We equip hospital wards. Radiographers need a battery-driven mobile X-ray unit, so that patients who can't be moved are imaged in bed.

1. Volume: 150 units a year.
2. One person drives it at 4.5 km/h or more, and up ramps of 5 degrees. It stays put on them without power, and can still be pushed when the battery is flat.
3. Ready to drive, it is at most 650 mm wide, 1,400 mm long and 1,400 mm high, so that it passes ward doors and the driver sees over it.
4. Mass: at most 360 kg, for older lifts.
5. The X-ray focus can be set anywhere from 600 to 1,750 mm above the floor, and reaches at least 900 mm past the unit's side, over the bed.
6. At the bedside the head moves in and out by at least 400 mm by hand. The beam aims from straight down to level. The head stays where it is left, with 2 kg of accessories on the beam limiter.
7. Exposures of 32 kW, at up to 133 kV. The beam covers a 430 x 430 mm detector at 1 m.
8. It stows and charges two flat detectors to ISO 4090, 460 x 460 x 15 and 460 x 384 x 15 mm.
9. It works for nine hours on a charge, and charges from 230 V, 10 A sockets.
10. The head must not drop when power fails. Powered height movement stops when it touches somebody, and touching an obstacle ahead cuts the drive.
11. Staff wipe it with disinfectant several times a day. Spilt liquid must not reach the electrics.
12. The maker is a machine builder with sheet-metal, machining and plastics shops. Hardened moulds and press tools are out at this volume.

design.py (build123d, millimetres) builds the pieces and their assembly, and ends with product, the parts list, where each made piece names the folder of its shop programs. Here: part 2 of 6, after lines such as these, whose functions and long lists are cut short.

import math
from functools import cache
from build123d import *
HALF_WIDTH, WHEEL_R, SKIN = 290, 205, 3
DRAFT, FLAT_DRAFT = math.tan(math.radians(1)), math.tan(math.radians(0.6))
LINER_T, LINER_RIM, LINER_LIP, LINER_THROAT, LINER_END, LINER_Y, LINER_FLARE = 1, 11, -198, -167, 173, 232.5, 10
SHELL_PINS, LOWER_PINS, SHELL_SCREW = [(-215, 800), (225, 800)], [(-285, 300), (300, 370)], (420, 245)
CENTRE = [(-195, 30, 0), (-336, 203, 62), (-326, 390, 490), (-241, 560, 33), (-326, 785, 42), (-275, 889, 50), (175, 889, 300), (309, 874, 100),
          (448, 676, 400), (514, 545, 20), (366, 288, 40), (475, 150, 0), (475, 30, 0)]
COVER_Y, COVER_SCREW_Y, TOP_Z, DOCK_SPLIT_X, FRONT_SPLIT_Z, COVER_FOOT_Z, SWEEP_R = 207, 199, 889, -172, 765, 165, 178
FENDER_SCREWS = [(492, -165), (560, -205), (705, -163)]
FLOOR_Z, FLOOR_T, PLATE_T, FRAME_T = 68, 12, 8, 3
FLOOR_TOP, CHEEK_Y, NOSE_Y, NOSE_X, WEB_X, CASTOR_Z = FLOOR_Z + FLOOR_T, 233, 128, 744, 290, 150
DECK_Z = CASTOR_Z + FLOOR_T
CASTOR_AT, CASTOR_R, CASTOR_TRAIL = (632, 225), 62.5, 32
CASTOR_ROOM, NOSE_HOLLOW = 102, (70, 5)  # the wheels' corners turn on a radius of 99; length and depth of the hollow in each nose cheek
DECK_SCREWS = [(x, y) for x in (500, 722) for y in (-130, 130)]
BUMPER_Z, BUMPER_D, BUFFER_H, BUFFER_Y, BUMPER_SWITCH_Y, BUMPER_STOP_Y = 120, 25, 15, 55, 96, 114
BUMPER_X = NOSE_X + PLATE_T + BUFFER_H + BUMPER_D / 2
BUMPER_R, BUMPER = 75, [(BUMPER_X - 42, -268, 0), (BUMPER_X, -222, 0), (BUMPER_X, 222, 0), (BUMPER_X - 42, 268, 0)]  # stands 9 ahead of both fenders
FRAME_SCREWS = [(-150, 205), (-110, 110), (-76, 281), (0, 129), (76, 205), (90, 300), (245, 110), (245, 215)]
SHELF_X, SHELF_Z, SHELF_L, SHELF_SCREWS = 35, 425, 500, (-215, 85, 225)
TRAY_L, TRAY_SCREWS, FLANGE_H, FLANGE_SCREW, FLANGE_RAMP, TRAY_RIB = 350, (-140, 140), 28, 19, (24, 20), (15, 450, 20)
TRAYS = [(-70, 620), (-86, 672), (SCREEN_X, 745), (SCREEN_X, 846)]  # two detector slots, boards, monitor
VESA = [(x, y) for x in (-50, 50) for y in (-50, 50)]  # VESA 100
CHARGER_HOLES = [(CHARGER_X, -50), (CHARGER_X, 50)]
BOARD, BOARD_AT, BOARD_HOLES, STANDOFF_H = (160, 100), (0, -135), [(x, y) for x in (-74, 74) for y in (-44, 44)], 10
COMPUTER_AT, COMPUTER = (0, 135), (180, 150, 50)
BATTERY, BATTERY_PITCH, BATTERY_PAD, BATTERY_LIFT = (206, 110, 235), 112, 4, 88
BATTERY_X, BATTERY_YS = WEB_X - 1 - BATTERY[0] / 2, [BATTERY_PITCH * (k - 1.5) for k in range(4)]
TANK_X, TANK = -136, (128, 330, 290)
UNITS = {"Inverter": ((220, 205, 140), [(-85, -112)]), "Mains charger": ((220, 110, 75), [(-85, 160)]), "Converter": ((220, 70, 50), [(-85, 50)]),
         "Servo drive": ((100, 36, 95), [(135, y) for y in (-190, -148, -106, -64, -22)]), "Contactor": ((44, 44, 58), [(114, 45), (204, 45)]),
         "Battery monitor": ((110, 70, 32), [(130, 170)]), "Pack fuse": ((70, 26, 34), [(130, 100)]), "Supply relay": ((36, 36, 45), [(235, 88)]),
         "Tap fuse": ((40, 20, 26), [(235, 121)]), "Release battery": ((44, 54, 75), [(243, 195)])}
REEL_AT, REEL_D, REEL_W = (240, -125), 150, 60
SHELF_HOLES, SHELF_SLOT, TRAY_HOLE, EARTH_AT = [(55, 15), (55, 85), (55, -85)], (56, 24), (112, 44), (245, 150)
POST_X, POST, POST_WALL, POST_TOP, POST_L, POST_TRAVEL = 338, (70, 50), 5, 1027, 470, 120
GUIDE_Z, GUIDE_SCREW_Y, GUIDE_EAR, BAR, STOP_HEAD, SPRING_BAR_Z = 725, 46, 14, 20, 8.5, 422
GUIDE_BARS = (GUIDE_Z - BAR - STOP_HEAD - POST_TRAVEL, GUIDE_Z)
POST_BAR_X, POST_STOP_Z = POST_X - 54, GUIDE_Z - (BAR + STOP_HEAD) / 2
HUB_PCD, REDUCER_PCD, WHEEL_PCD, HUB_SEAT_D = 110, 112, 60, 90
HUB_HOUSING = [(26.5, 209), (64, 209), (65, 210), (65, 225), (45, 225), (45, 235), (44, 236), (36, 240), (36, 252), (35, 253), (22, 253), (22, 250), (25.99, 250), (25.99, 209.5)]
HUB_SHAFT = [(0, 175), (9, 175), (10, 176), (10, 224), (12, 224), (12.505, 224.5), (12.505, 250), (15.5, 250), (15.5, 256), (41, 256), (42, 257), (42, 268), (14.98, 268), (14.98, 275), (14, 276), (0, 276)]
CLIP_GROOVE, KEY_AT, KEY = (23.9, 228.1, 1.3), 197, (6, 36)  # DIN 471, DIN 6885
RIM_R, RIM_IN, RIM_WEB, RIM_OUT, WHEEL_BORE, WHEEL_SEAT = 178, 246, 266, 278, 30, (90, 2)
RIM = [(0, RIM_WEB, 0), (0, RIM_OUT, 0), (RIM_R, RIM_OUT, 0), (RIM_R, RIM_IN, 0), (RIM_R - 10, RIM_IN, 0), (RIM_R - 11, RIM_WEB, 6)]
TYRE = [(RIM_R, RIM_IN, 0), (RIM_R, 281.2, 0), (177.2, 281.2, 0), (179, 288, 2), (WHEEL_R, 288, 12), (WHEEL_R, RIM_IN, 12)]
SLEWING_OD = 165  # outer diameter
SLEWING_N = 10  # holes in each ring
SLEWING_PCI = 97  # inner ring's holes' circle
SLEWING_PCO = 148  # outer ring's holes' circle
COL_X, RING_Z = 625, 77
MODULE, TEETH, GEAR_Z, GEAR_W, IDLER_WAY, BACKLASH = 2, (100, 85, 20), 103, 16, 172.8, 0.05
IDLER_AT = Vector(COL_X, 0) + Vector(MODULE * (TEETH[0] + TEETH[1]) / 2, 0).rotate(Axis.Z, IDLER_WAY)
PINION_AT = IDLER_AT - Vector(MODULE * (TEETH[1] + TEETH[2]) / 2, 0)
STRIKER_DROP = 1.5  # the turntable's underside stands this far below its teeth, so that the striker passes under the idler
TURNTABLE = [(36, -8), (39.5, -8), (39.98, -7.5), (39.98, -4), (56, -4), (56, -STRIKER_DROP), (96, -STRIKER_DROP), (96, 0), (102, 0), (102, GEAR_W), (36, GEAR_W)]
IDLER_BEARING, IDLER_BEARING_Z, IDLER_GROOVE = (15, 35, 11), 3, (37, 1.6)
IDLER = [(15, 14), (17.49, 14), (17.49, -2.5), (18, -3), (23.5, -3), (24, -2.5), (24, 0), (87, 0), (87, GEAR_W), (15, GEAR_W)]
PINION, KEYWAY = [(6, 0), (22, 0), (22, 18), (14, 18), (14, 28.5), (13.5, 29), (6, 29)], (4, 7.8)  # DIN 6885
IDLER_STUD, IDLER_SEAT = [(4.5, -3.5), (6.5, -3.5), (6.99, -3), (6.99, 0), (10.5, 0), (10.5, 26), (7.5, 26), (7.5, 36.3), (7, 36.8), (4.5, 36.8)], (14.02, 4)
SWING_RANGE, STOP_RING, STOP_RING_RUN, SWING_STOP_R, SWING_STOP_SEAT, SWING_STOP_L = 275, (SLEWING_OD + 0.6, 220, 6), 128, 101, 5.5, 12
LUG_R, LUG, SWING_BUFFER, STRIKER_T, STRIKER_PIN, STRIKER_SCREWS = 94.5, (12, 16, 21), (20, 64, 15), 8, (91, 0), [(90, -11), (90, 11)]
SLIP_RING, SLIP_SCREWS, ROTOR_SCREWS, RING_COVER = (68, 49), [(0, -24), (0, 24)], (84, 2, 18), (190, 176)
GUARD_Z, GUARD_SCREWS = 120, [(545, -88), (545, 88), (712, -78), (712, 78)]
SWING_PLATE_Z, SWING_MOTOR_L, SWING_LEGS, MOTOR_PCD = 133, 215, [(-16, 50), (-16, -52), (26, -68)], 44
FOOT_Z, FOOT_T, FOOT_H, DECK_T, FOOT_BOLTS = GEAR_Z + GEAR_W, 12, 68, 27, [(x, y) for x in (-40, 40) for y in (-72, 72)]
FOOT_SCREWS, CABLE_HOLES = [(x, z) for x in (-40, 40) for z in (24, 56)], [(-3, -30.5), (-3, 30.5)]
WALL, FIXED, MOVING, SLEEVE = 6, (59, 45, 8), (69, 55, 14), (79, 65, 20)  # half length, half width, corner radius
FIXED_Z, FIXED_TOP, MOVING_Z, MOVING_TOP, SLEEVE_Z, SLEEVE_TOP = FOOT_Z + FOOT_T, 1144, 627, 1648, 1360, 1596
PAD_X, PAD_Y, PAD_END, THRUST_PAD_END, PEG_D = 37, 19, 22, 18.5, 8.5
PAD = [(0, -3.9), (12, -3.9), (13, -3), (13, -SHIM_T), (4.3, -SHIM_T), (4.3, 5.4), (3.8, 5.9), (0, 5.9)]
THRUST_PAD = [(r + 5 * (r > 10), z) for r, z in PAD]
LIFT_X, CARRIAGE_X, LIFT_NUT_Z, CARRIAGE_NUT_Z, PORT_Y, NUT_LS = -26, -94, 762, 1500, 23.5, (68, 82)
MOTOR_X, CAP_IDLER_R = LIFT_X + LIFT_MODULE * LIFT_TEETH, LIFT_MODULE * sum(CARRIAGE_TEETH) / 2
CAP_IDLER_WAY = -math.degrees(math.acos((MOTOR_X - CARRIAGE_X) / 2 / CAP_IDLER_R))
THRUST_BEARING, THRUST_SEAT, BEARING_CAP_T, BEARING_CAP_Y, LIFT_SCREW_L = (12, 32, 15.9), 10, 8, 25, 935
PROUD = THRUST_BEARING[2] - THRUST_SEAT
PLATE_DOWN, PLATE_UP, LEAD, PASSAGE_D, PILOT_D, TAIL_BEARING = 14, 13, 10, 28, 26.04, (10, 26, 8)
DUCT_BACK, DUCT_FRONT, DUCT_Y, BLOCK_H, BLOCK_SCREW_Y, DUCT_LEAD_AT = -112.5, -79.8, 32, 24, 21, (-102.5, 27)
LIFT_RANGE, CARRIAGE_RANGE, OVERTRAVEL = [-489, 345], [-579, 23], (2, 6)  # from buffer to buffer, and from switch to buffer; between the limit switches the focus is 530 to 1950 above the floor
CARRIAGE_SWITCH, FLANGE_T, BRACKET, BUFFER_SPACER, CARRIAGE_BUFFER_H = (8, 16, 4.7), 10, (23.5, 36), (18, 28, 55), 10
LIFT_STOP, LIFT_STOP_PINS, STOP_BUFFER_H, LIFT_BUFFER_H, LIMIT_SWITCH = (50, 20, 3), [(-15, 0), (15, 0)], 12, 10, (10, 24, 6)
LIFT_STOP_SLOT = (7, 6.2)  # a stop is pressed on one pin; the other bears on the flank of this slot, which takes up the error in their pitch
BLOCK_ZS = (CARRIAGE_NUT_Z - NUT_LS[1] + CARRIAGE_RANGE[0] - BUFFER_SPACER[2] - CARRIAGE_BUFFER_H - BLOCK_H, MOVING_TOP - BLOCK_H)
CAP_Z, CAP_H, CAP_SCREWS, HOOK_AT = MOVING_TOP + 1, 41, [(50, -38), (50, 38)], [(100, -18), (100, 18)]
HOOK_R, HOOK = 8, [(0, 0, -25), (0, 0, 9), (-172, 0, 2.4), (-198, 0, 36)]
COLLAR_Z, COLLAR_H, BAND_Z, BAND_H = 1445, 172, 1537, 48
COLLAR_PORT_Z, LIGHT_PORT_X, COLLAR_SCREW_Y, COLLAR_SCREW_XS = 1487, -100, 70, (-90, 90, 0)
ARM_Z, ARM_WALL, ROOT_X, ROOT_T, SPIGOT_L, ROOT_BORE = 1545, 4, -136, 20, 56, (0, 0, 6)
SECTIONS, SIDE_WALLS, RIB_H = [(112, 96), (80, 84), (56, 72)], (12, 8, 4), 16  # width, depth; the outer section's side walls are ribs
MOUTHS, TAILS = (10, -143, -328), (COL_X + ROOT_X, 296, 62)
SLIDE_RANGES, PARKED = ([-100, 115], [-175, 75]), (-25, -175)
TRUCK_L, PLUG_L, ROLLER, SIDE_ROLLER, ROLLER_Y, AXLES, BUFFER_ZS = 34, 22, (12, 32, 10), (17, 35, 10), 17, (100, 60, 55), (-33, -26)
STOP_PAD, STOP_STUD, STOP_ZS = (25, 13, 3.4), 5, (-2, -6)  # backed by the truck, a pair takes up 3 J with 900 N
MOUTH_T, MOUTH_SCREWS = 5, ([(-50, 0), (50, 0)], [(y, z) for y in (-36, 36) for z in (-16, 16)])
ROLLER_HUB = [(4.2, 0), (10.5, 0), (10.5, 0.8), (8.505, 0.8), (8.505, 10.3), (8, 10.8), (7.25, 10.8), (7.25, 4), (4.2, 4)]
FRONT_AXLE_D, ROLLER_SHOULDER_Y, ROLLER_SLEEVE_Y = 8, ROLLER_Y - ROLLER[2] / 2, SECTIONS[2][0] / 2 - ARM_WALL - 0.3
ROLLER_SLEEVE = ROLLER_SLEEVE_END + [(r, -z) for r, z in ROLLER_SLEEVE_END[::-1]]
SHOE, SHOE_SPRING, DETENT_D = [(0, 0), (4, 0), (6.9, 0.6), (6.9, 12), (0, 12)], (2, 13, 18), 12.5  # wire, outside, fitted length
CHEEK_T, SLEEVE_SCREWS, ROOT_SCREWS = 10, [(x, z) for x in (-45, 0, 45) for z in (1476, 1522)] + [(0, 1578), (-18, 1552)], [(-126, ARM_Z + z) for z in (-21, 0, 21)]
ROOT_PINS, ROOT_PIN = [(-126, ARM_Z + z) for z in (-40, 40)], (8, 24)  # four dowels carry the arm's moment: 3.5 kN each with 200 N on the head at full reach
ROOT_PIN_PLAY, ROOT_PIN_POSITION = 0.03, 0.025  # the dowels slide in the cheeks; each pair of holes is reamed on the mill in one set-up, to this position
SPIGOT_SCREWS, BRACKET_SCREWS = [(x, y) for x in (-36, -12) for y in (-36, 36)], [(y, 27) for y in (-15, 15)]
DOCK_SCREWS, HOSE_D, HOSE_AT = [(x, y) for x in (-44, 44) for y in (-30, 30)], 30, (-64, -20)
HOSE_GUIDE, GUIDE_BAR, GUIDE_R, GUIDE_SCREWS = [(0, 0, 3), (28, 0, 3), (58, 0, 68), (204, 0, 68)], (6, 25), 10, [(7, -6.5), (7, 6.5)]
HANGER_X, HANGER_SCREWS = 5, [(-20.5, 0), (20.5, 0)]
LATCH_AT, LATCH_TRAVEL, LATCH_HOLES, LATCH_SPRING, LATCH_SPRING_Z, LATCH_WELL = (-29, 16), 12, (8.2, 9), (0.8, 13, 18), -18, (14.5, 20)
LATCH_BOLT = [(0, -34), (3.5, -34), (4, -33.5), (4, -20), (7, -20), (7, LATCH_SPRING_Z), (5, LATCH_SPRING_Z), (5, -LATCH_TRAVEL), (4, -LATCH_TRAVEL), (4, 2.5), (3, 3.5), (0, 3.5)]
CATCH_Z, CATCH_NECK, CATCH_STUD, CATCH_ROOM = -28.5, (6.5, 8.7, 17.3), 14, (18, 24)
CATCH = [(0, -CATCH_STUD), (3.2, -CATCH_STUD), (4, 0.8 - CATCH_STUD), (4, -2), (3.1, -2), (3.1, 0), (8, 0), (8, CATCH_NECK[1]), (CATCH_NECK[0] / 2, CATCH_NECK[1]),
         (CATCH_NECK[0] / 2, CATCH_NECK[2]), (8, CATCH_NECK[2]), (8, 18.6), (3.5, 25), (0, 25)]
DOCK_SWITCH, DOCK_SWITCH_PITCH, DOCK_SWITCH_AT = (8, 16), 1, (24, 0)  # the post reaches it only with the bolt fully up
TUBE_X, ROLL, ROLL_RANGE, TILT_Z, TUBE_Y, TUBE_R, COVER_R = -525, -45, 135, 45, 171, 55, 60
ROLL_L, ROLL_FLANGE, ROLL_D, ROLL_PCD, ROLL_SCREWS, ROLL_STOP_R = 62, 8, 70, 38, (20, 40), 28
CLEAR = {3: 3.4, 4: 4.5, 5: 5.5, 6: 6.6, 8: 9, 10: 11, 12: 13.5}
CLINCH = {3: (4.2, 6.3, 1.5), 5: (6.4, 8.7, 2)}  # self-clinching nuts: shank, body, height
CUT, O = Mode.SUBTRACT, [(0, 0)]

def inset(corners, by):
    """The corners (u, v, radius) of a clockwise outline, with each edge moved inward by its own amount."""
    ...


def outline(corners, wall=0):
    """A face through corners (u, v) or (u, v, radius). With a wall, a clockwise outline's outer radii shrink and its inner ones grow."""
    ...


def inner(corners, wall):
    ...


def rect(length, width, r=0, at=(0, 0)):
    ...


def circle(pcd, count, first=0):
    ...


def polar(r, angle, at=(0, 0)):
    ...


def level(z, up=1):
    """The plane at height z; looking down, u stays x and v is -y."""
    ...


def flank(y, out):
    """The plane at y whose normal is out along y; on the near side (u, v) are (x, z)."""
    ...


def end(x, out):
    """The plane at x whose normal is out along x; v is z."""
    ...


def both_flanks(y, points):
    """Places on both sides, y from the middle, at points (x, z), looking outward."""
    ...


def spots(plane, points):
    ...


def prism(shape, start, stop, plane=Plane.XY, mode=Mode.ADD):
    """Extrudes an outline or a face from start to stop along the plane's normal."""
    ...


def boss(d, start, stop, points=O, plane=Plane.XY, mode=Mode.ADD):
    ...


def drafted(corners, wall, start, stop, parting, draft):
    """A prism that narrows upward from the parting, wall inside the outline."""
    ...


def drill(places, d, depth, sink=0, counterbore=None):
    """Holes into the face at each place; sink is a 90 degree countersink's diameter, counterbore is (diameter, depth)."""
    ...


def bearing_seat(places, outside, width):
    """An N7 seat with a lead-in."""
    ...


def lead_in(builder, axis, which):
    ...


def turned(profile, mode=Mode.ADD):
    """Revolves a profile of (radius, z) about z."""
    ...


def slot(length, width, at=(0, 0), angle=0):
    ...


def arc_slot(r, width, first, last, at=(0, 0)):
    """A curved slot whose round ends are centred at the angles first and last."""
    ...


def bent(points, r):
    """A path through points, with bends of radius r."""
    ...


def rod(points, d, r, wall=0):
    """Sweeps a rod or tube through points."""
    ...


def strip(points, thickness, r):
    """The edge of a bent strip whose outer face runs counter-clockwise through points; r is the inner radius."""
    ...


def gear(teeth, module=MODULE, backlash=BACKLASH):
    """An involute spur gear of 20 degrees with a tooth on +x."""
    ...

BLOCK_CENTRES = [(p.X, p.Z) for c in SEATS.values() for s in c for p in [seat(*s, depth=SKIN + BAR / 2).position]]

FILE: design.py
@cache
def make_apron_hook():
    with BuildPart() as hook:
        rod(HOOK, 5, HOOK_R)
    return hook.part


# ---- Chassis

def ears(size, at=(0, 0)):
    """The two screw holes of a unit with a lug at each end."""
    return [(at[0] + s * (size[0] / 2 + 9), at[1]) for s in (-1, 1)]


TANK_SCREWS = [(TANK_X + x, y) for x in (-42, 42) for y in (-TANK[1] / 2 - 12, TANK[1] / 2 + 12)]
UNIT_SCREWS = [p for size, places in UNITS.values() for at in places for p in ears(size, at)] + [(REEL_AT[0], REEL_AT[1] + y) for y in (-85, 85)]
RING_SCREWS = [(COL_X + x, y) for x, y in circle(SLEWING_PCO, SLEWING_N, 18)]
LEG_SCREWS = [(PINION_AT.X + x, PINION_AT.Y + y) for x, y in SWING_LEGS]
RING_COVER_SCREWS = [(COL_X + x, y) for x, y in circle(RING_COVER[1], 4, 45)]
FLANGE_SCREWS = [(SHELF_X + x, SHELF_Z - FLANGE_SCREW) for x in SHELF_SCREWS] + [(at + x, z - FLANGE_SCREW) for at, z in TRAYS for x in TRAY_SCREWS]
BAR_CENTRES = [(POST_BAR_X, z) for z in GUIDE_BARS] + [(POST_X, SPRING_BAR_Z), (BATTERY_X, FLOOR_TOP + BATTERY[2] + BATTERY_PAD + BAR / 2)]


@cache
def make_floor_plate():
    with BuildPart() as floor:
        half = [(-208, CHEEK_Y + 7, 10), (458, CHEEK_Y + 7, 10), (470, NOSE_Y + 3, 20), (NOSE_X + 14, NOSE_Y + 3, 10)]
        prism(half + [(x, -y, r) for x, y, r in half[::-1]], 0, FLOOR_T)
        top = level(FLOOR_T)
        drill(spots(top, [(COL_X, 0)]), 136, FLOOR_T, counterbore=(SLEWING_OD + 0.04, FLOOR_TOP - RING_Z))
        prism(slot(200, 22, (475, -4)), 0, FLOOR_T, mode=CUT)  # cable way under the slewing ring
        drill(spots(top, RING_SCREWS), 5, FLOOR_T)
        drill(spots(top, LEG_SCREWS + GUARD_SCREWS), 6, FLOOR_T)
        drill(spots(top, TANK_SCREWS), 8, FLOOR_T)
        drill(spots(top, [(IDLER_AT.X, IDLER_AT.Y)]), 8, FLOOR_T, counterbore=IDLER_SEAT)
        drill(spots(top, [(COL_X + SWING_STOP_R, 0)]), 6, FLOOR_T, counterbore=(8.1, SWING_STOP_SEAT))
        drill(spots(top, RING_COVER_SCREWS), 4, FLOOR_T)
        boss(2 * CASTOR_ROOM, 0, FLOOR_T, [(CASTOR_AT[0], s * CASTOR_AT[1]) for s in (-1, 1)], mode=CUT)  # the castors turn past the nose
    return floor.part


@cache
def make_chassis_cheek():
    with BuildPart() as cheek:
        prism([(-200, FLOOR_TOP), (-200, 290, 20), (-110, 330, 40), (130, 330, 40), (300, 240, 40), (330, CASTOR_Z), (450, CASTOR_Z), (450, FLOOR_TOP)], 0, PLATE_T)
        top = level(PLATE_T)
        drill(spots(top, [(0, WHEEL_R)]), HUB_SEAT_D + 0.04, PLATE_T)
        drill(spots(top, [(x, WHEEL_R + z) for x, z in circle(HUB_PCD, 4, 45)]), CLEAR[8], PLATE_T)
        drill(spots(top, FRAME_SCREWS), 5, PLATE_T)
    return cheek.part


@cache
def make_chassis_web():
    with BuildPart() as web:
        prism(rect(2 * (CHEEK_Y - PLATE_T), CASTOR_Z - FLOOR_TOP, at=(0, (CASTOR_Z + FLOOR_TOP) / 2)), 0, PLATE_T)
    return web.part


@cache
def make_nose_cheek():
    with BuildPart() as cheek:
        prism([(WEB_X + PLATE_T, FLOOR_TOP), (WEB_X + PLATE_T, CASTOR_Z), (NOSE_X, CASTOR_Z), (NOSE_X, FLOOR_TOP)], 0, PLATE_T)
        # hollow for the castor, over the full height, so that one piece serves both sides; the weld to the floor stops short of it
        prism(rect(NOSE_HOLLOW[0], 100, at=(CASTOR_AT[0], (FLOOR_TOP + CASTOR_Z) / 2)), PLATE_T - NOSE_HOLLOW[1], PLATE_T, mode=CUT)
    return cheek.part


@cache
def make_nose_plate():
    with BuildPart() as nose:
        prism(rect(2 * NOSE_Y, DECK_Z - FLOOR_TOP, at=(0, (DECK_Z + FLOOR_TOP) / 2)), 0, PLATE_T)
        for y, d in ((BUFFER_Y, 6), (BUMPER_SWITCH_Y, 12), (BUMPER_STOP_Y, 8)):
            drill(spots(level(PLATE_T), [(-y, BUMPER_Z), (y, BUMPER_Z)]), d, PLATE_T)
    return nose.part


@cache
def make_castor_arm():
    with BuildPart() as arm:
        prism([(338, 118, 5), (338, 254, 5), (665, 254, 25), (738, 165, 20), (738, 118, 5)], 0, FLOOR_T)
        top = level(FLOOR_T)
        drill(spots(top, [CASTOR_AT]), 12.5, FLOOR_T)
        drill(spots(top, [SHELL_SCREW]), CLEAR[6], FLOOR_T)
        drill(spots(top, [(x, -y) for x, y in FENDER_SCREWS]), CLEAR[6], FLOOR_T)
        drill(spots(top, [p for p in DECK_SCREWS if p[1] > 0]), 4, FLOOR_T)
    return arm.part


@cache
def make_bumper():
    with BuildPart() as bumper:
        rod(BUMPER, BUMPER_D, BUMPER_R, 2)
        drill(spots(end(BUMPER_X + 15, 1), [(-BUFFER_Y, 0), (BUFFER_Y, 0)]), CLEAR[6], 30, counterbore=(12, 12))
    return bumper.part


@cache
def make_side_frame():
    with BuildPart() as frame:
        prism([(-230, 84, 5), *inset(CENTRE, 4)[1:9], (507, 545, 16), (350, 280, 30), (325, 170, 30), (325, 84, 5)], 0, FRAME_T)
        top = level(FRAME_T)
        drill(spots(top, [(0, WHEEL_R)]), 130, FRAME_T)
        for window in (rect(210, 120, 25, (-65, 510)), rect(290, 100, 25, (235, 500)), rect(140, 75, 20, (180, 662)), rect(220, 55, 20, (-7, 778))):
            prism(window, 0, FRAME_T, mode=CUT)
        for x, z in TRAYS[:2]:  # for the liners' flared mouths
            prism(rect(60, LINER_RIM + 3, at=(x + LINER_THROAT - 26, z + LINER_RIM / 2)), 0, FRAME_T, mode=CUT)
        drill(spots(top, FRAME_SCREWS + FLANGE_SCREWS), CLEAR[5], FRAME_T)
        drill(spots(top, BLOCK_CENTRES + BAR_CENTRES), CLEAR[5], FRAME_T)
        drill(spots(top, SHELL_PINS + LOWER_PINS), GROMMET_HOLE, FRAME_T)
    return frame.part


CHANNEL_R, CHANNEL = 4, [(CHEEK_Y, -FLANGE_H), (CHEEK_Y, 0), (-CHEEK_Y, 0), (-CHEEK_Y, -FLANGE_H)]


def channel(length, screws):
    """A tray between the side frames, its top at z = 0."""
    prism(strip(CHANNEL, FRAME_T, CHANNEL_R), -length / 2, length / 2, Plane.YZ)
    drill(both_flanks(CHEEK_Y, [(x, -FLANGE_SCREW) for x in screws]), CLINCH[5][0], FRAME_T)


@cache
def make_shelf():
    with BuildPart() as shelf:
        channel(SHELF_L, SHELF_SCREWS)
        drill(spots(Pos(-SHELF_X, 0), UNIT_SCREWS + [EARTH_AT]), CLINCH[5][0], FRAME_T)
        for at in SHELF_HOLES:
            prism(slot(*SHELF_SLOT, (at[0] - SHELF_X, at[1]), 90), -FRAME_T, 0, mode=CUT)
    return shelf.part


@cache
def make_tray():
    with BuildPart() as tray:
        channel(TRAY_L, TRAY_SCREWS)
        for s in (-1, 1):  # the flanges' ends ramp a detector down into the slot below
            prism([(s * TRAY_L / 2, FLANGE_RAMP[1] - FLANGE_H), (s * TRAY_L / 2, -FLANGE_H), (s * (TRAY_L / 2 - FLANGE_RAMP[0]), -FLANGE_H)], -CHEEK_Y, CHEEK_Y, Plane.XZ, CUT)
        drill(spots(Plane.XY, VESA), CLEAR[4], FRAME_T)
        drill(spots(Plane.XY, CHARGER_HOLES + ears(COMPUTER, COMPUTER_AT)), CLINCH[5][0], FRAME_T)
        drill(spots(Pos(*BOARD_AT), BOARD_HOLES), CLINCH[3][0], FRAME_T)
        drill(spots(Plane.XY, [(TRAY_HOLE[0], 0)]), TRAY_HOLE[1], FRAME_T)
    return tray.part


@cache
def make_tray_rib():  # stiffens the monitor's tray, so that the gasket stays squeezed
    with BuildPart() as rib:
        prism(rect(*TRAY_RIB[:2]), -TRAY_RIB[2], 0)
        drill(spots(Plane.XY, [(0, y) for _, y in VESA[:2]]), CLEAR[4], TRAY_RIB[2])
    return rib.part


@cache
def liner_body(wall):
    """The bay liner as a solid, wall inside its outer face; it runs on past the lip and the rim's top, where the piece is trimmed."""
    half = [(LINER_LIP - 30, LINER_Y + LINER_FLARE, 0), (LINER_THROAT - 25, LINER_Y + LINER_FLARE, 8), (LINER_THROAT, LINER_Y, 8), (LINER_END, LINER_Y, 4)]
    plan = half + [(x, -y, r) for x, y, r in half[::-1]]
    with BuildPart() as body:
        drafted(plan, wall, wall, LINER_RIM + 10, LINER_RIM, -2 * DRAFT)
        fillet([e for e in body.edges().group_by(Axis.Z)[0] if e.center().X > LINER_LIP - 25], 1.5 - wall)
    return body.part


@cache
def make_bay_liner():
    with BuildPart() as liner:
        add(liner_body(0))
        add(liner_body(LINER_T), mode=CUT)
        prism([(LINER_LIP, 0), (LINER_LIP, LINER_RIM), (200, LINER_RIM), (200, 0)], -250, 250, Plane.XZ, Mode.INTERSECT)
        drill(spots(level(LINER_T), CHARGER_HOLES), CLEAR[5], LINER_T)
    return liner.part


@cache
def make_cover_block():
    with BuildPart() as block:
        prism(rect(BAR, BAR, at=(0, -BAR / 2)), -11, CHEEK_Y - COVER_SCREW_Y, Plane.YZ)
        drill([Location()], 5, BAR)
        drill(spots(end(CHEEK_Y - COVER_SCREW_Y, 1), [(0, -BAR / 2)]), 5, 18)
    return block.part


@cache
def make_cross_bar():
    with BuildPart() as bar:
        prism(rect(BAR, BAR), -CHEEK_Y, CHEEK_Y, Plane.XZ)
        drill(both_flanks(CHEEK_Y, O), 5, 18)
        drill(spots(end(BAR / 2, 1), [(-GUIDE_SCREW_Y, 0), (GUIDE_SCREW_Y, 0)]), 5, BAR)
        drill(spots(level(BAR / 2), O), 6, BAR)
    return bar.part


@cache
def make_busbar():
    with BuildPart() as bar:
        prism(slot(BATTERY_PITCH + 20, 20), 0, 3)
        drill(spots(level(3), [(-BATTERY_PITCH / 2, 0), (BATTERY_PITCH / 2, 0)]), CLEAR[6], 3)
    return bar.part


# ---- Parking post

POST_LEAD = (3, 5)  # chamfers of the cap and of the socket under the arm: they find each other from 9 aside
POST_SECTION = outline(rect(*POST, 5)) - inner(rect(*POST, 6), POST_WALL)


@cache
def make_post():
    with BuildPart() as post:
        prism(POST_SECTION, 0, POST_L - 4)
        drill(spots(end(POST[0] / 2, 1), [(0, POST_STOP_Z - POST_TOP + POST_L)]), 5, POST_WALL)
    return post.part


@cache
def make_post_cap():
    with BuildPart() as cap:
        prism(rect(*POST, 5), -4, 0)
        prism(inset(rect(*POST, 3), POST_WALL + 0.2), -22, -4)
        lead_in(cap, Axis.Z, 0)
        chamfer(cap.edges().group_by(Axis.Z)[-1], POST_LEAD[0])
        drill(spots(level(-22, -1), O), 6, 15)
    return cap.part


GUIDE_WINDOW = rect(POST[0] + 0.7, POST[1] + 0.7, 5.2)


@cache
def make_post_guide():
    back, ear, side = POST_BAR_X + BAR / 2 - POST_X, GUIDE_SCREW_Y + 10, POST[1] / 2 + 9
    with BuildPart() as guide:
        half = [(back, ear, 2), (back + GUIDE_EAR, ear, 2), (back + GUIDE_EAR, side, 7), (-back, side, 12)]
        prism(half + [(x, -y, r) for x, y, r in half[::-1]], -BAR / 2, BAR / 2)
        prism(GUIDE_WINDOW, -BAR / 2, BAR / 2, mode=CUT)
        chamfer(guide.faces().sort_by(Axis.Z)[-1].inner_wires()[0].edges(), 1)
        drill(spots(end(back + GUIDE_EAR, 1), [(-GUIDE_SCREW_Y, 0), (GUIDE_SCREW_Y, 0)]), CLEAR[5], GUIDE_EAR)
    return guide.part


# ---- Wheel and hub

@cache
def make_hub_housing():
    with BuildPart() as housing:
        turned(HUB_HOUSING)
        drill(spots(level(225), circle(HUB_PCD, 4, 45)), 8, 16)
        drill(spots(level(225), circle(REDUCER_PCD, 4)), 6, 16)
    return housing.part


@cache
def make_hub_shaft():
    with BuildPart() as shaft:
        turned(HUB_SHAFT)
        d, z, width = CLIP_GROOVE
        turned([(d / 2, z), (14, z), (14, z + width), (d / 2, z + width)], CUT)
        prism(slot(KEY[1], KEY[0], (0, KEY_AT), 90), 6.5, 11, Plane.YZ, CUT)
        drill(spots(level(268), circle(WHEEL_PCD, 4)), 8, 12)
    return shaft.part


@cache
def make_wheel():
    with BuildPart() as wheel:
        turned(RIM)
        drill(spots(level(RIM_WEB, -1), O), WHEEL_BORE, 12, counterbore=WHEEL_SEAT)
        drill(spots(level(RIM_OUT), circle(WHEEL_PCD, 4)), CLEAR[8], 12)
    return wheel.part


@cache
def make_tyre():
    with BuildPart() as tyre:
        turned(TYRE)
    return tyre.part


# ---- Swing

@cache
def make_turntable():
    with BuildPart() as table:
        prism(gear(TEETH[0]), 0, GEAR_W)
        turned(TURNTABLE[:8] + [(36, 0)])
        drill(spots(level(GEAR_W), O), 72, GEAR_W)
        drill(spots(level(GEAR_W), circle(SLEWING_PCI, SLEWING_N)), CLEAR[5], GEAR_W + 4, counterbore=(10, 6))
        drill(spots(level(GEAR_W), FOOT_BOLTS), 10, GEAR_W + STRIKER_DROP)
        drill(spots(level(GEAR_W), circle(*ROTOR_SCREWS)), 4, 12)
        drill(spots(level(GEAR_W), [STRIKER_PIN]), 5.98, GEAR_W + STRIKER_DROP)
        drill(spots(level(GEAR_W), STRIKER_SCREWS), CLEAR[6], GEAR_W + STRIKER_DROP)
    return table.part


@cache
def make_stop_ring():
    bore, outside, thickness = STOP_RING
    with BuildPart() as ring:
        boss(outside, 0, thickness)
        drill(spots(level(thickness), O), bore, thickness)
        prism(arc_slot(SWING_STOP_R, 8.4, -STOP_RING_RUN, STOP_RING_RUN), 0, thickness, mode=CUT)
        prism(rect(LUG[0] + 0.2, LUG[1] + 0.2, at=(-LUG_R, 0)), 0, thickness, mode=CUT)
    return ring.part


@cache
def make_stop_lug():  # stands through the ring, and is welded to it from below
    with BuildPart() as lug:
        prism(rect(*LUG[1:], at=(0, LUG[2] / 2)), 0, LUG[0])
    return lug.part


@cache
def make_swing_buffer():  # 90 Shore A
    with BuildPart() as buffer:
        prism(rect(*SWING_BUFFER[:2], 1), 0, SWING_BUFFER[2])
        prism(rect(*LUG[:2]), 0, SWING_BUFFER[2], mode=CUT)
    return buffer.part


@cache
def make_swing_striker():
    """Each flank lies flat on an end of the buffer when it meets it."""
    way = 180 - SWING_RANGE + STOP_RING_RUN
    half = [(*polar(SWING_BUFFER[1] / 2, way - 90, polar(LUG_R + u, way)), 2) for u in (-15.5, 10.5)]
    with BuildPart() as striker:
        prism(half + [(x, -y, r) for x, y, r in half[::-1]], 0, STRIKER_T)
        drill(spots(level(STRIKER_T), [STRIKER_PIN]), 5.98, STRIKER_T)
        drill(spots(level(STRIKER_T), STRIKER_SCREWS), 6, STRIKER_T)
    return striker.part


@cache
def make_ring_cover():  # closes the floor, and keeps the slip ring's case from turning
    with BuildPart() as cover:
        boss(RING_COVER[0], 0, 2)
        drill(spots(level(2), circle(RING_COVER[1], 4, 45) + SLIP_SCREWS), CLEAR[4], 2)
    return cover.part


@cache
def make_idler_gear():
    (lip, _), (d, width) = IDLER[0], IDLER_GROOVE
    with BuildPart() as idler:
        prism(gear(TEETH[1]), 0, GEAR_W)
        turned([(0, IDLER[3][1]), *IDLER[4:7], (0, 0)])
        turned([(0, GEAR_W), (lip, GEAR_W), *IDLER[:4], (0, IDLER[3][1])], CUT)
        boss(d, IDLER_BEARING_Z - width, IDLER_BEARING_Z, mode=CUT)
    return idler.part


@cache
def make_pinion():
    with BuildPart() as pinion:
        prism(gear(TEETH[2]), 0, 18)
        turned([(6, 18), *PINION[3:]])
        drill(spots(level(29), O), 12.02, 29)
        prism(rect(KEYWAY[1], KEYWAY[0], at=(KEYWAY[1] / 2, 0)), 0, 29, mode=CUT)
        drill(spots(end(14, 1), [(0, 23.5)]), 5, 14 - KEYWAY[1])
    return pinion.part


@cache
def make_idler_stud():
    with BuildPart() as stud:
        turned(IDLER_STUD)
    return stud.part


@cache
def make_swing_plate():  # slides 0.3 on its screws, to set the pinion's mesh
    with BuildPart() as plate:
        prism([(-30, -66, 10), (-30, 62, 10), (0, 62, 10), (38, 20, 20), (38, -82, 10)], 0, 6)
        drill(spots(level(6), O), 26.2, 6)
        drill(spots(level(6), circle(MOTOR_PCD, 4, 45)), CLEAR[5], 6)
        drill(spots(level(6), SWING_LEGS), CLEAR[6], 6)
    return plate.part


@cache
def make_gear_guard():
    with BuildPart() as guard:
        prism([(400, -117, 10), (400, 117, 10), (NOSE_X - 2, 117, 60), (NOSE_X - 2, -117, 60)], 0, 2)
        drill(spots(level(2), [(COL_X, 0)]), 199, 2)
        drill(spots(level(2), [(IDLER_AT.X, IDLER_AT.Y)]), 23, 2)
        drill(spots(level(2), GUARD_SCREWS), CLEAR[6], 2)
    return guard.part


# ---- Column

def column_section(size, grooves=()):
    """A hollow extrusion with fine grooves along its sides."""
    corners = rect(2 * size[0], 2 * size[1], size[2])
    face = outline(corners) - inner(corners, WALL)
    for x in grooves:
        for s in (-1, 1):
            face -= outline([(x - 2, s * (size[1] + 1)), (x, s * (size[1] - 1)), (x + 2, s * (size[1] + 1))])
    return face


def side_pads(size, z, depth=0):
    """The four pads of one ring on the flanks, which lie depth inside the section's outer faces."""
    return both_flanks(size[1] - depth, [(-PAD_X, z), (PAD_X, z)])


def face_pads(size, z, depth=0):
    """The four on its rear and front."""
    return [p for s in (-1, 1) for p in spots(end(s * (size[0] - depth), s), [(-PAD_Y, z), (PAD_Y, z)])]


def plug(size):
    return rect(2 * (size[0] - WALL) - 0.4, 2 * (size[1] - WALL) - 0.4, size[2] - WALL + 1)


FIXED_SECTION, MOVING_SECTION, SLEEVE_SECTION = column_section(FIXED, (-14,)), column_section(MOVING, (-16, 17)), column_section(SLEEVE, (-16,))
DUCT_SECTION = outline(strip([(DUCT_FRONT, DUCT_Y), (DUCT_BACK, DUCT_Y), (DUCT_BACK, -DUCT_Y), (DUCT_FRONT, -DUCT_Y)], 2.5, 5))
BLOCK_SCREWS = [[(y, z + BLOCK_H - PLATE_DOWN / 2) for y in (-BLOCK_SCREW_Y, BLOCK_SCREW_Y)] for z in BLOCK_ZS]
DUCT_SCREWS = [(CARRIAGE_X, z + 6) for z in BLOCK_ZS]
GEAR_POCKET, MOTOR_HOLES = rect(112, 54, 12, (-6, 0)), [(MOTOR_X + x, y) for x, y in circle(MOTOR_PCD, 4, 45)]
CAP_IDLER_AT, BEARING_CAP_SCREWS = polar(CAP_IDLER_R, CAP_IDLER_WAY, (CARRIAGE_X, 0)), [(0, -BEARING_CAP_Y), (0, BEARING_CAP_Y)]
UPPER_STOP_Z = FIXED_TOP - 49
LOWER_STOP_Z = UPPER_STOP_Z - LIFT_STOP[1] - STOP_BUFFER_H - LIFT_RANGE[1]
PLATE_Z, SLEEVE_PADS = MOVING_TOP - PLATE_DOWN, (SLEEVE_Z + PAD_END, SLEEVE_TOP - 16)


@cache
def make_foot():
    with BuildPart() as foot:
        prism(rect(130, 176, 30), 0, FOOT_T)
        prism(plug(FIXED), FOOT_T, FOOT_H)
        lead_in(foot, Axis.Z, -1)
        prism(GEAR_POCKET, 0, FOOT_H - DECK_T, mode=CUT)
        top, roof = level(FOOT_H), level(FOOT_H - DECK_T, -1)
        drill(spots(top, [(LIFT_X, 0)]), PASSAGE_D, DECK_T)
        drill(spots(top, [(MOTOR_X, 0)]), PILOT_D, DECK_T)
        bearing_seat(spots(top, [(LIFT_X, 0)]), THRUST_BEARING[1], THRUST_SEAT)
        drill(spots(Pos(LIFT_X, 0, FOOT_H), BEARING_CAP_SCREWS), 5, 17)
        drill(spots(roof, MOTOR_HOLES), CLEAR[5], DECK_T)
        drill(spots(top, CABLE_HOLES), 12.5, FOOT_H)
        drill(spots(level(FOOT_T), FOOT_BOLTS), CLEAR[10], FOOT_T)
        drill(both_flanks(FIXED[1] - WALL - 0.2, FOOT_SCREWS), 6, 13)
    return foot.part


@cache
def make_fixed_section():
    with BuildPart() as section:
        prism(FIXED_SECTION, FIXED_Z, FIXED_TOP)
        drill(side_pads(FIXED, FIXED_TOP - PAD_END) + face_pads(FIXED, FIXED_TOP - THRUST_PAD_END), PEG_D, WALL)
        drill(spots(end(-FIXED[0], -1).location * Pos(0, UPPER_STOP_Z), LIFT_STOP_PINS), 5.98, WALL)
        drill(both_flanks(FIXED[1], [(x, FOOT_Z + z) for x, z in FOOT_SCREWS]), CLEAR[6], WALL, sink=13.6)
    return section.part


@cache
def make_moving_section():
    with BuildPart() as section:
        prism(MOVING_SECTION, MOVING_Z, MOVING_TOP)
        drill(side_pads(MOVING, MOVING_Z + PAD_END) + face_pads(MOVING, MOVING_Z + THRUST_PAD_END), PEG_D, WALL)
        drill(spots(end(-MOVING[0], -1), BLOCK_SCREWS[0]), 5, WALL)
        drill(spots(end(-MOVING[0], -1).location * Pos(0, LOWER_STOP_Z), LIFT_STOP_PINS), 5.98, WALL)
        drill(spots(end(-MOVING[0], -1), BLOCK_SCREWS[1]), CLEAR[5], WALL)
        drill(spots(end(MOVING[0], 1), BLOCK_SCREWS[1]), CLEAR[5], WALL, sink=11.3)
    return section.part


@cache
def make_sleeve():
    with BuildPart() as sleeve:
        prism(SLEEVE_SECTION, SLEEVE_Z, SLEEVE_TOP)
        drill([p for z in SLEEVE_PADS for p in side_pads(SLEEVE, z) + face_pads(SLEEVE, z)], PEG_D, WALL)
        drill(both_flanks(SLEEVE[1], SLEEVE_SCREWS), 6, WALL)
        drill(spots(end(-SLEEVE[0], -1), [(y, CARRIAGE_NUT_Z + z) for y, z in BRACKET_SCREWS]), 6, WALL)
    return sleeve.part

@cache
def make_glide_pad():
    with BuildPart() as pad:
        turned(PAD)
    return pad.part


@cache
def make_thrust_pad():
    with BuildPart() as pad:
        turned(THRUST_PAD)
    return pad.part


@cache
def make_lift_stop():  # pinned in the gap between the two sections
    with BuildPart() as stop:
        prism(rect(*LIFT_STOP[:2], 1), 0, LIFT_STOP[2])
        drill(spots(level(LIFT_STOP[2]), LIFT_STOP_PINS[:1]), 5.98, LIFT_STOP[2])
        prism(slot(*LIFT_STOP_SLOT, LIFT_STOP_PINS[1]), 0, LIFT_STOP[2], mode=CUT)
    return stop.part


@cache
def make_bearing_cap():  # clamps the outer ring, so that a screw is held both ways
    with BuildPart() as cap:
        boss(38, 0, BEARING_CAP_T)
        prism(slot(2 * BEARING_CAP_Y + 14, 14, angle=90), 0, BEARING_CAP_T)
        drill(spots(level(0, -1), O), 27, BEARING_CAP_T, counterbore=(THRUST_BEARING[1] + 0.1, PROUD))
        drill(spots(level(BEARING_CAP_T), BEARING_CAP_SCREWS), CLEAR[5], BEARING_CAP_T)
    return cap.part


@cache
def make_duct():
    with BuildPart() as duct:
        prism(DUCT_SECTION, MOVING_Z, MOVING_TOP)
        drill(both_flanks(DUCT_Y, DUCT_SCREWS), CLEAR[4], 2.5)
    return duct.part


@cache
def make_duct_block():
    back, half = DUCT_BACK + 2.7, DUCT_Y - 2.5
    with BuildPart() as block:
        prism([(back, -half, 6), (back, half, 6), (-MOVING[0], half), (-MOVING[0], -half)], 0, BLOCK_H)
        drill(spots(level(BLOCK_H), [(CARRIAGE_X, 0)]), 22, BLOCK_H)
        bearing_seat(spots(level(BLOCK_H), [(CARRIAGE_X, 0)]), *TAIL_BEARING[1:])
        drill(spots(end(back, -1), [(y, z - BLOCK_ZS[0]) for y, z in BLOCK_SCREWS[0]]), CLEAR[5], 45, counterbore=(9.5, 5.8))
        drill(both_flanks(half, [(CARRIAGE_X, 6)]), 4, 12)
        drill(spots(level(BLOCK_H), [DUCT_LEAD_AT]), 2.5, BLOCK_H)  # for the switches' lead
    return block.part


@cache
def make_top_plate():
    with BuildPart() as plate:
        prism(plug(MOVING), 0, PLATE_DOWN)
        lead_in(plate, Axis.Z, 0)
        prism([(-114, -34, 10), (-114, 34, 10), (-MOVING[0], 34, 9), (-MOVING[0], MOVING[1], 11), (MOVING[0], MOVING[1], 14),
               (MOVING[0], -MOVING[1], 14), (-MOVING[0], -MOVING[1], 11), (-MOVING[0], -34, 9)], PLATE_DOWN, DECK_T)
        top = level(DECK_T)
        drill(spots(top, [(CARRIAGE_X, 0)]), PASSAGE_D, DECK_T)
        drill(spots(top, [(MOTOR_X, 0)]), PILOT_D, DECK_T)
        bearing_seat(spots(top, [(CARRIAGE_X, 0)]), THRUST_BEARING[1], THRUST_SEAT)
        drill(spots(Pos(CARRIAGE_X, 0, DECK_T), BEARING_CAP_SCREWS), 5, PLATE_UP)
        drill(spots(top, [CAP_IDLER_AT]), 6, 19, counterbore=(8.1, 2))
        drill(spots(top, MOTOR_HOLES), CLEAR[5], DECK_T)
        drill(spots(top, [DUCT_LEAD_AT]), 2.5, PLATE_UP)
        drill(spots(top, [(LIFT_X, -PORT_Y), (LIFT_X, PORT_Y)]), CLEAR[6], DECK_T, counterbore=(11, 7))
        drill(spots(top, CABLE_HOLES[1:]), 11, DECK_T)
        drill(spots(top, CAP_SCREWS), 4, 14)
        drill([p for s in (-1, 1) for p in spots(end(s * (MOVING[0] - WALL - 0.2), s), [(y, z - PLATE_Z) for y, z in BLOCK_SCREWS[1]])], 5, 15)
    return plate.part


def push_tube_section():
    with BuildSketch() as section:
        Circle(15)
        SlotOverall(2 * PORT_Y + 13, 13, rotation=90)
        fillet([v for v in section.vertices() if abs(v.X) > 6 and 10 < abs(v.Y) < 15], 3)
        Circle(11.3, mode=CUT)
        with Locations((0, -PORT_Y), (0, PORT_Y)):
            Circle(2.5, mode=CUT)
    return section.sketch.face()


@cache
def make_push_tube():
    section, ports = push_tube_section(), [(0, -PORT_Y), (0, PORT_Y)]
    with BuildPart() as tube:
        prism(section, 0, PLATE_Z - LIFT_NUT_Z)
        drill(spots(level(0, -1), ports) + spots(level(PLATE_Z - LIFT_NUT_Z), ports), 6, 20)
    return tube.part


@cache
def make_nut_bracket():
    half, height = BRACKET
    with BuildPart() as bracket:
        prism([(-15, -half, 2), (-15, half, 2), (15, half), (15, -half)], 0, height)
        drill(spots(level(height), O), 18, height)
        drill(spots(level(0, -1), [(0, -19), (0, 19)]), 5, 15)
        drill(spots(end(-15, -1), BRACKET_SCREWS), CLEAR[6], 30, counterbore=(11, 6))
    return bracket.part


@cache
def make_buffer_spacer():
    bore, outside, length = BUFFER_SPACER
    with BuildPart() as spacer:
        boss(outside, 0, length)
        drill(spots(level(length), O), bore, length)
    return spacer.part


# ---- Arm

# The sliding sections carry their rollers inside the arm: the front pair bears down, the pair in the truck bears up.
FRONT_XS = [MOUTHS[k] + 20 + SLIDE_RANGES[k][1] for k in (0, 1)]
STOP_XS = [TAILS[k + 1] - STOP_PAD[0] - SLIDE_RANGES[k][1] - 3 for k in (0, 1)]
TRUCK_XS = [x + TRUCK_L / 2 for x in TAILS[1:]]
ROLLER_WINDOWS = [rect(ROLLER[1] + 4, ROLLER[2] + 2, 3.5, (FRONT_XS[1] - MOUTHS[2], y)) for y in (-ROLLER_Y, ROLLER_Y)]
CATCH_POCKET = Plane.YZ * slot(2 * CATCH_ROOM[0] + 10, CATCH_ROOM[0], (LATCH_AT[1], CATCH_Z - CATCH_ROOM[0] / 2 - 5), 90)


def axle_z(k, roller=ROLLER):
    """How far from the arm's axis a roller stands that runs in section k."""
    return SECTIONS[k][1] / 2 - ARM_WALL - roller[1] / 2


def arm_cavity(k, play=0, r=1):
    y, z, rib = SECTIONS[k][0] / 2 - (SIDE_WALLS[k] if k else ARM_WALL) - play / 2, SECTIONS[k][1] / 2 - ARM_WALL - play / 2, SECTIONS[k][0] / 2 - SIDE_WALLS[k]
    if k:
        return rect(2 * y, 2 * z, r)
    half = [(y, 14, 2), (rib - 10, 12, 11), (rib - 10, -12, 11), (y, -14, 2)] if play else [(y, RIB_H / 2, 0), (rib, RIB_H / 2, 1), (rib, -RIB_H / 2, 1), (y, -RIB_H / 2, 0)]
    half = [(y, z, r), *half, (y, -z, r)]
    return half + [(-u, -v, radius) for u, v, radius in half]


def arm_section(k):
    return outline(rect(*SECTIONS[k], 6)) - outline(arm_cavity(k))


def arm_tube(k):
    """One section of the arm, its mouth at x = 0, with the holes for its frame, stops, detent, latch and truck."""
    (width, depth), length = SECTIONS[k], TAILS[k] - MOUTHS[k]
    prism(arm_section(k), 0, length, Plane.YZ)
    if k < 2:
        drill(spots(end(0, -1), MOUTH_SCREWS[k]), 4, 11)
        drill(both_flanks(width / 2, [(STOP_XS[k] - MOUTHS[k], STOP_ZS[k])]), 6, SIDE_WALLS[k])
        drill(spots(level(-depth / 2, -1), [(TRUCK_XS[k] - PARKED[k] - MOUTHS[k], 0)]), DETENT_D, ARM_WALL)
        drill(spots(level(ARM_WALL - depth / 2), [(POST_X + LATCH_AT[0] + k * PARKED[0] - MOUTHS[k], LATCH_AT[1])]), LATCH_HOLES[k], ARM_WALL)
    if k:
        drill(both_flanks(width / 2, [(length - PLUG_L / 2, -14)]), CLEAR[4], SIDE_WALLS[k], sink=9.1)
        drill(both_flanks(width / 2, [(length - STOP_STUD, STOP_ZS[k - 1])]), 4.2, SIDE_WALLS[k])


def above_and_below(z, points):
    return [p for s in (-1, 1) for p in spots(level(s * z, s), points)]


@cache
def make_outer_arm():
    with BuildPart() as arm:
        arm_tube(0)
        drill(above_and_below(SECTIONS[0][1] / 2, [(TAILS[0] - MOUTHS[0] + x, y) for x, y in SPIGOT_SCREWS]), CLEAR[5], ARM_WALL, sink=11.3)
        drill(spots(level(-SECTIONS[0][1] / 2, -1), [(POST_X - MOUTHS[0] + x, y) for x, y in DOCK_SCREWS]), 4, ARM_WALL)
    return arm.part


@cache
def make_middle_arm():
    with BuildPart() as arm:
        arm_tube(1)
        drill(both_flanks(SECTIONS[1][0] / 2, [(FRONT_XS[0] - MOUTHS[1], -axle_z(0, SIDE_ROLLER))]), 8, SIDE_WALLS[1])
        drill(spots(level(SECTIONS[1][1] / 2), GUIDE_SCREWS), 4, ARM_WALL)
    return arm.part


def roll_screws(depth):
    return above_and_below(depth, [(x, 0) for x in ROLL_SCREWS])


@cache
def make_inner_arm():
    width, depth = SECTIONS[2]
    with BuildPart() as arm:
        arm_tube(2)
        for window in ROLLER_WINDOWS:
            prism(window, -depth / 2, ARM_WALL - depth / 2, mode=CUT)
        drill(both_flanks(width / 2, [(FRONT_XS[1] - MOUTHS[2], -axle_z(1))]), FRONT_AXLE_D - 0.02, ARM_WALL)
        drill(roll_screws(depth / 2), CLEAR[4], ARM_WALL, sink=9.1)
    return arm.part


def arm_plug(k):
    return arm_cavity(k, 0.3, 3)


def truck(k):
    """The plug in the tail of section k + 1, whose head runs in section k."""
    wing, z, neck = SECTIONS[k][0] / 2 - SIDE_WALLS[k] - 0.4, SECTIONS[k][1] / 2 - ARM_WALL - 1, AXLES[k] / 2 - ROLLER[2] - 0.5
    with BuildPart() as part:
        prism(arm_plug(k + 1), -PLUG_L, 0, Plane.YZ)
        lead_in(part, Axis.X, 0)
        half = [(neck, z, 2), (neck, axle_z(k) - 18.5, 5), (wing, axle_z(k) - 22, 1), (wing, -12, 3), (wing - 3, -z, 3)]
        prism(half + [(-u, v, r) for u, v, r in half[::-1]], 0, TRUCK_L, Plane.YZ)
        drill(spots(flank(-neck, -1), [(TRUCK_L / 2, axle_z(k))]), 11.9, 2 * neck)
        drill(spots(level(-z, -1), [(TRUCK_L / 2, 0)]), 14, SHOE[-1][1] + SHOE_SPRING[2] - 1)
        drill(both_flanks(arm_plug(k + 1)[-1][0], [(-PLUG_L / 2, -14)]), 4, 15)
        if k == 0:
            drill(spots(end(-PLUG_L, -1), [(0, BUFFER_ZS[1])]), 4.2, 8)
            extrude(Pos(-PLUG_L, 0, 0) * CATCH_POCKET, CATCH_ROOM[1], dir=(1, 0, 0), mode=CUT)
        else:
            drill(spots(end(TRUCK_L, 1), [(LATCH_AT[1], CATCH_Z)]), 8, CATCH_STUD + 4)
    return part.part


@cache
def make_middle_truck():
    return truck(0)


@cache
def make_inner_truck():
    return truck(1)


@cache
def make_roller_hub():
    with BuildPart() as hub:
        turned(ROLLER_HUB)
    return hub.part


@cache
def make_roller_sleeve():
    with BuildPart() as sleeve:
        turned(ROLLER_SLEEVE)
    return sleeve.part


@cache
def make_brake_shoe():  # pressed with 196 N, it drags with 39 N (a 5 degree slope pulls with 24), and its 12 degree ramp leaves the parking hole at 85 N
    with BuildPart() as shoe:
        turned(SHOE)
    return shoe.part


def coil_spring(wire, outside, length):
    with BuildPart() as spring:
        boss(outside, 0, length)
        boss(outside - 2 * wire, 0, length, mode=CUT)
    return spring.part


@cache
def make_shoe_spring():
    return coil_spring(*SHOE_SPRING)


@cache
def make_latch_spring():  # 4 N, and 12 with the bolt up, against the post's 60
    return coil_spring(*LATCH_SPRING)


@cache
def make_latch_bolt():
    with BuildPart() as bolt:
        turned(LATCH_BOLT)
    return bolt.part


@cache
def make_latch_catch():
    with BuildPart() as catch:
        turned(CATCH)
        drill(spots(end(8, 1), [(0, CATCH_NECK[1] / 2)]), 3.2, 16)  # for a tommy bar
    return catch.part


def mouth(k):
    """The acetal frame that wipes and guides section k + 1."""
    with BuildPart() as frame:
        prism(inner(rect(*SECTIONS[k], 6), -2), 0, MOUTH_T)
        prism(rect(SECTIONS[k + 1][0] + 0.8, SECTIONS[k + 1][1] + 1.6, 6), 0, MOUTH_T, mode=CUT)
        drill(spots(level(MOUTH_T), MOUTH_SCREWS[k]), CLEAR[4], MOUTH_T)
    return frame.part


@cache
def make_outer_mouth():
    return mouth(0)


@cache
def make_middle_mouth():
    return mouth(1)


@cache
def make_arm_cheek():  # its three lugs carry a half of the collar
    wall, (rear, front, middle) = SKIN + (SLEEVE[1] + CHEEK_T) * DRAFT + 0.02, COLLAR_SCREW_XS
    low, high = round(COLLAR_Z + wall, 2), round(COLLAR_Z + COLLAR_H - wall, 2)
    with BuildPart() as cheek:
        prism([(ROOT_X, 1492, 5), (ROOT_X, 1595, 5), (middle - 14, 1595, 4), (middle - 10, high, 2), (middle + 10, high, 2), (middle + 14, 1595, 4), (60, 1595, 8), (60, 1495, 20), (front + 10, 1470, 10),
               (front + 10, low, 2), (front - 10, low, 2), (front - 16, 1462, 5), (rear + 16, 1462, 5), (rear + 10, low, 2), (rear - 10, low, 2), (rear - 10, 1478, 8)], 0, CHEEK_T)
        top = level(CHEEK_T)
        drill(spots(top, SLEEVE_SCREWS), CLEAR[6], CHEEK_T)
        drill(spots(top, ROOT_SCREWS), CLEAR[8], CHEEK_T)
        drill(spots(top, ROOT_PINS), ROOT_PIN[0] + ROOT_PIN_PLAY, CHEEK_T)
        drill([Pos(x, 0, CHEEK_T / 2) * face.location for x, face in zip(COLLAR_SCREW_XS, [flank(low, -1)] * 2 + [flank(high, 1)])], 4, 13)
    return cheek.part


@cache
def make_arm_root():
    with BuildPart() as root:
        prism(rect(2 * SLEEVE[1], 100, 3), 0, ROOT_T, Plane.YZ)
        prism(arm_plug(0), -SPIGOT_L, 0, Plane.YZ)
        lead_in(root, Axis.X, 0)
        drill(spots(end(ROOT_T, 1), [ROOT_BORE[1:]]), 56, ROOT_T + SPIGOT_L)
        drill(both_flanks(SLEEVE[1], [(x - ROOT_X, z - ARM_Z) for x, z in ROOT_SCREWS]), 8, 21)
        drill(both_flanks(SLEEVE[1], [(x - ROOT_X, z - ARM_Z) for x, z in ROOT_PINS]), ROOT_PIN[0] - 0.02, ROOT_PIN[1] - CHEEK_T + 2, sink=9)
        drill(above_and_below(arm_plug(0)[0][1], SPIGOT_SCREWS), 5, 16)
        drill(spots(end(-SPIGOT_L, -1), [(0, BUFFER_ZS[0])]), 4.2, 8)
    return root.part


DOCK_H, SOCKET_H, STRIP_H, DOCK_LEAD_X = 40, 18, 16, 47
DOCK_STUDS, DOCK_STUD_L = [(x, y) for x in (-36, 36) for y in (-74, -42, 37.5)], 4  # hold the switch edge; they end below the hose
DOCK_STRIP = [(50, -35), (52, -35), (52, -26, 7), (134, -26, 5), (134, 26, 5), (52, 26, 7), (52, 34), (50, 34)]
DOCK_PLAN, SOCKET, LEAD_WAY = rect(104, 126, 8, (0, -21)), rect(POST[0] + 2, POST[1] + 2, 6), rect(92, 40, 7, (100, 0))
SWITCH_WAY = slot(50, 14, (DOCK_SWITCH_AT[0] + 18, DOCK_SWITCH_AT[1]))
HOSE_WAY, HOSE_WAY_H = rect(140, HOSE_D + 1, 8, (0, HOSE_AT[0])), (HOSE_D + 1) / 2 - HOSE_AT[1]  # open at the top: the hose is laid in, and the arm shuts it in


@cache
def make_dock_block():
    with BuildPart() as block:
        prism(DOCK_PLAN, -DOCK_H, 0)
        prism(DOCK_STRIP, -STRIP_H, 0)  # cover strip for the collar's leads
        prism(SOCKET, -DOCK_H, SOCKET_H - DOCK_H, mode=CUT)
        chamfer(block.faces().sort_by(Axis.Z)[0].inner_wires()[0].edges(), POST_LEAD[1])
        prism(HOSE_WAY, -HOSE_WAY_H, 0, mode=CUT)
        for way in (LEAD_WAY, SWITCH_WAY):
            prism(way, SKIN - STRIP_H, 0, mode=CUT)
        drill(spots(Plane.XY, [LATCH_AT]), 8.3, DOCK_H - SOCKET_H, counterbore=LATCH_WELL)
        drill(spots(Plane.XY, [DOCK_SWITCH_AT]), DOCK_SWITCH[0], DOCK_H - SOCKET_H)
        drill(spots(level(-STRIP_H, -1), [(74, -10)]), 13, SKIN)
        drill(spots(level(-DOCK_H, -1), [(DOCK_LEAD_X, 0)]), 2.5, DOCK_H - STRIP_H + SKIN + 1)  # for the switch edge's lead
        boss(4.2, -DOCK_H, DOCK_STUD_L + 1 - DOCK_H, DOCK_STUDS, mode=CUT)
        drill(spots(level(-DOCK_H, -1), DOCK_SCREWS), CLEAR[4], DOCK_H, counterbore=(8, 32))
    return block.part


@cache
def make_hose_guide():
    with BuildPart() as guide:
        sweep(Plane(HOSE_GUIDE[0], (0, 0, 1), (1, 0, 0)) * outline(rect(*GUIDE_BAR)), bent(HOSE_GUIDE, GUIDE_R))
        drill(spots(level(GUIDE_BAR[0]), GUIDE_SCREWS), CLEAR[4], GUIDE_BAR[0])
        drill(spots(Pos(HANGER_X - MOUTHS[1], 0, HOSE_GUIDE[-1][2] + GUIDE_BAR[0] / 2), HANGER_SCREWS), 3.9, GUIDE_BAR[0])
    return guide.part


@cache
def make_hose_hanger():  # a stirrup, which the hose guide closes
    with BuildPart() as hanger:
        prism([(-24.5, 0), (24.5, 0), (24.5, -54, 22), (-24.5, -54, 22)], -8, 8, Plane.XZ)
        prism(slot(99, HOSE_D + 3, angle=90), -8, 8, Plane.XZ, CUT)
        drill(spots(Plane.XY, HANGER_SCREWS), 2.8, 10)
    return hanger.part


# ---- Head

ROLL_SLOT = Plane.YZ * arc_slot(ROLL_STOP_R, 6.2, -ROLL_RANGE, ROLL_RANGE)
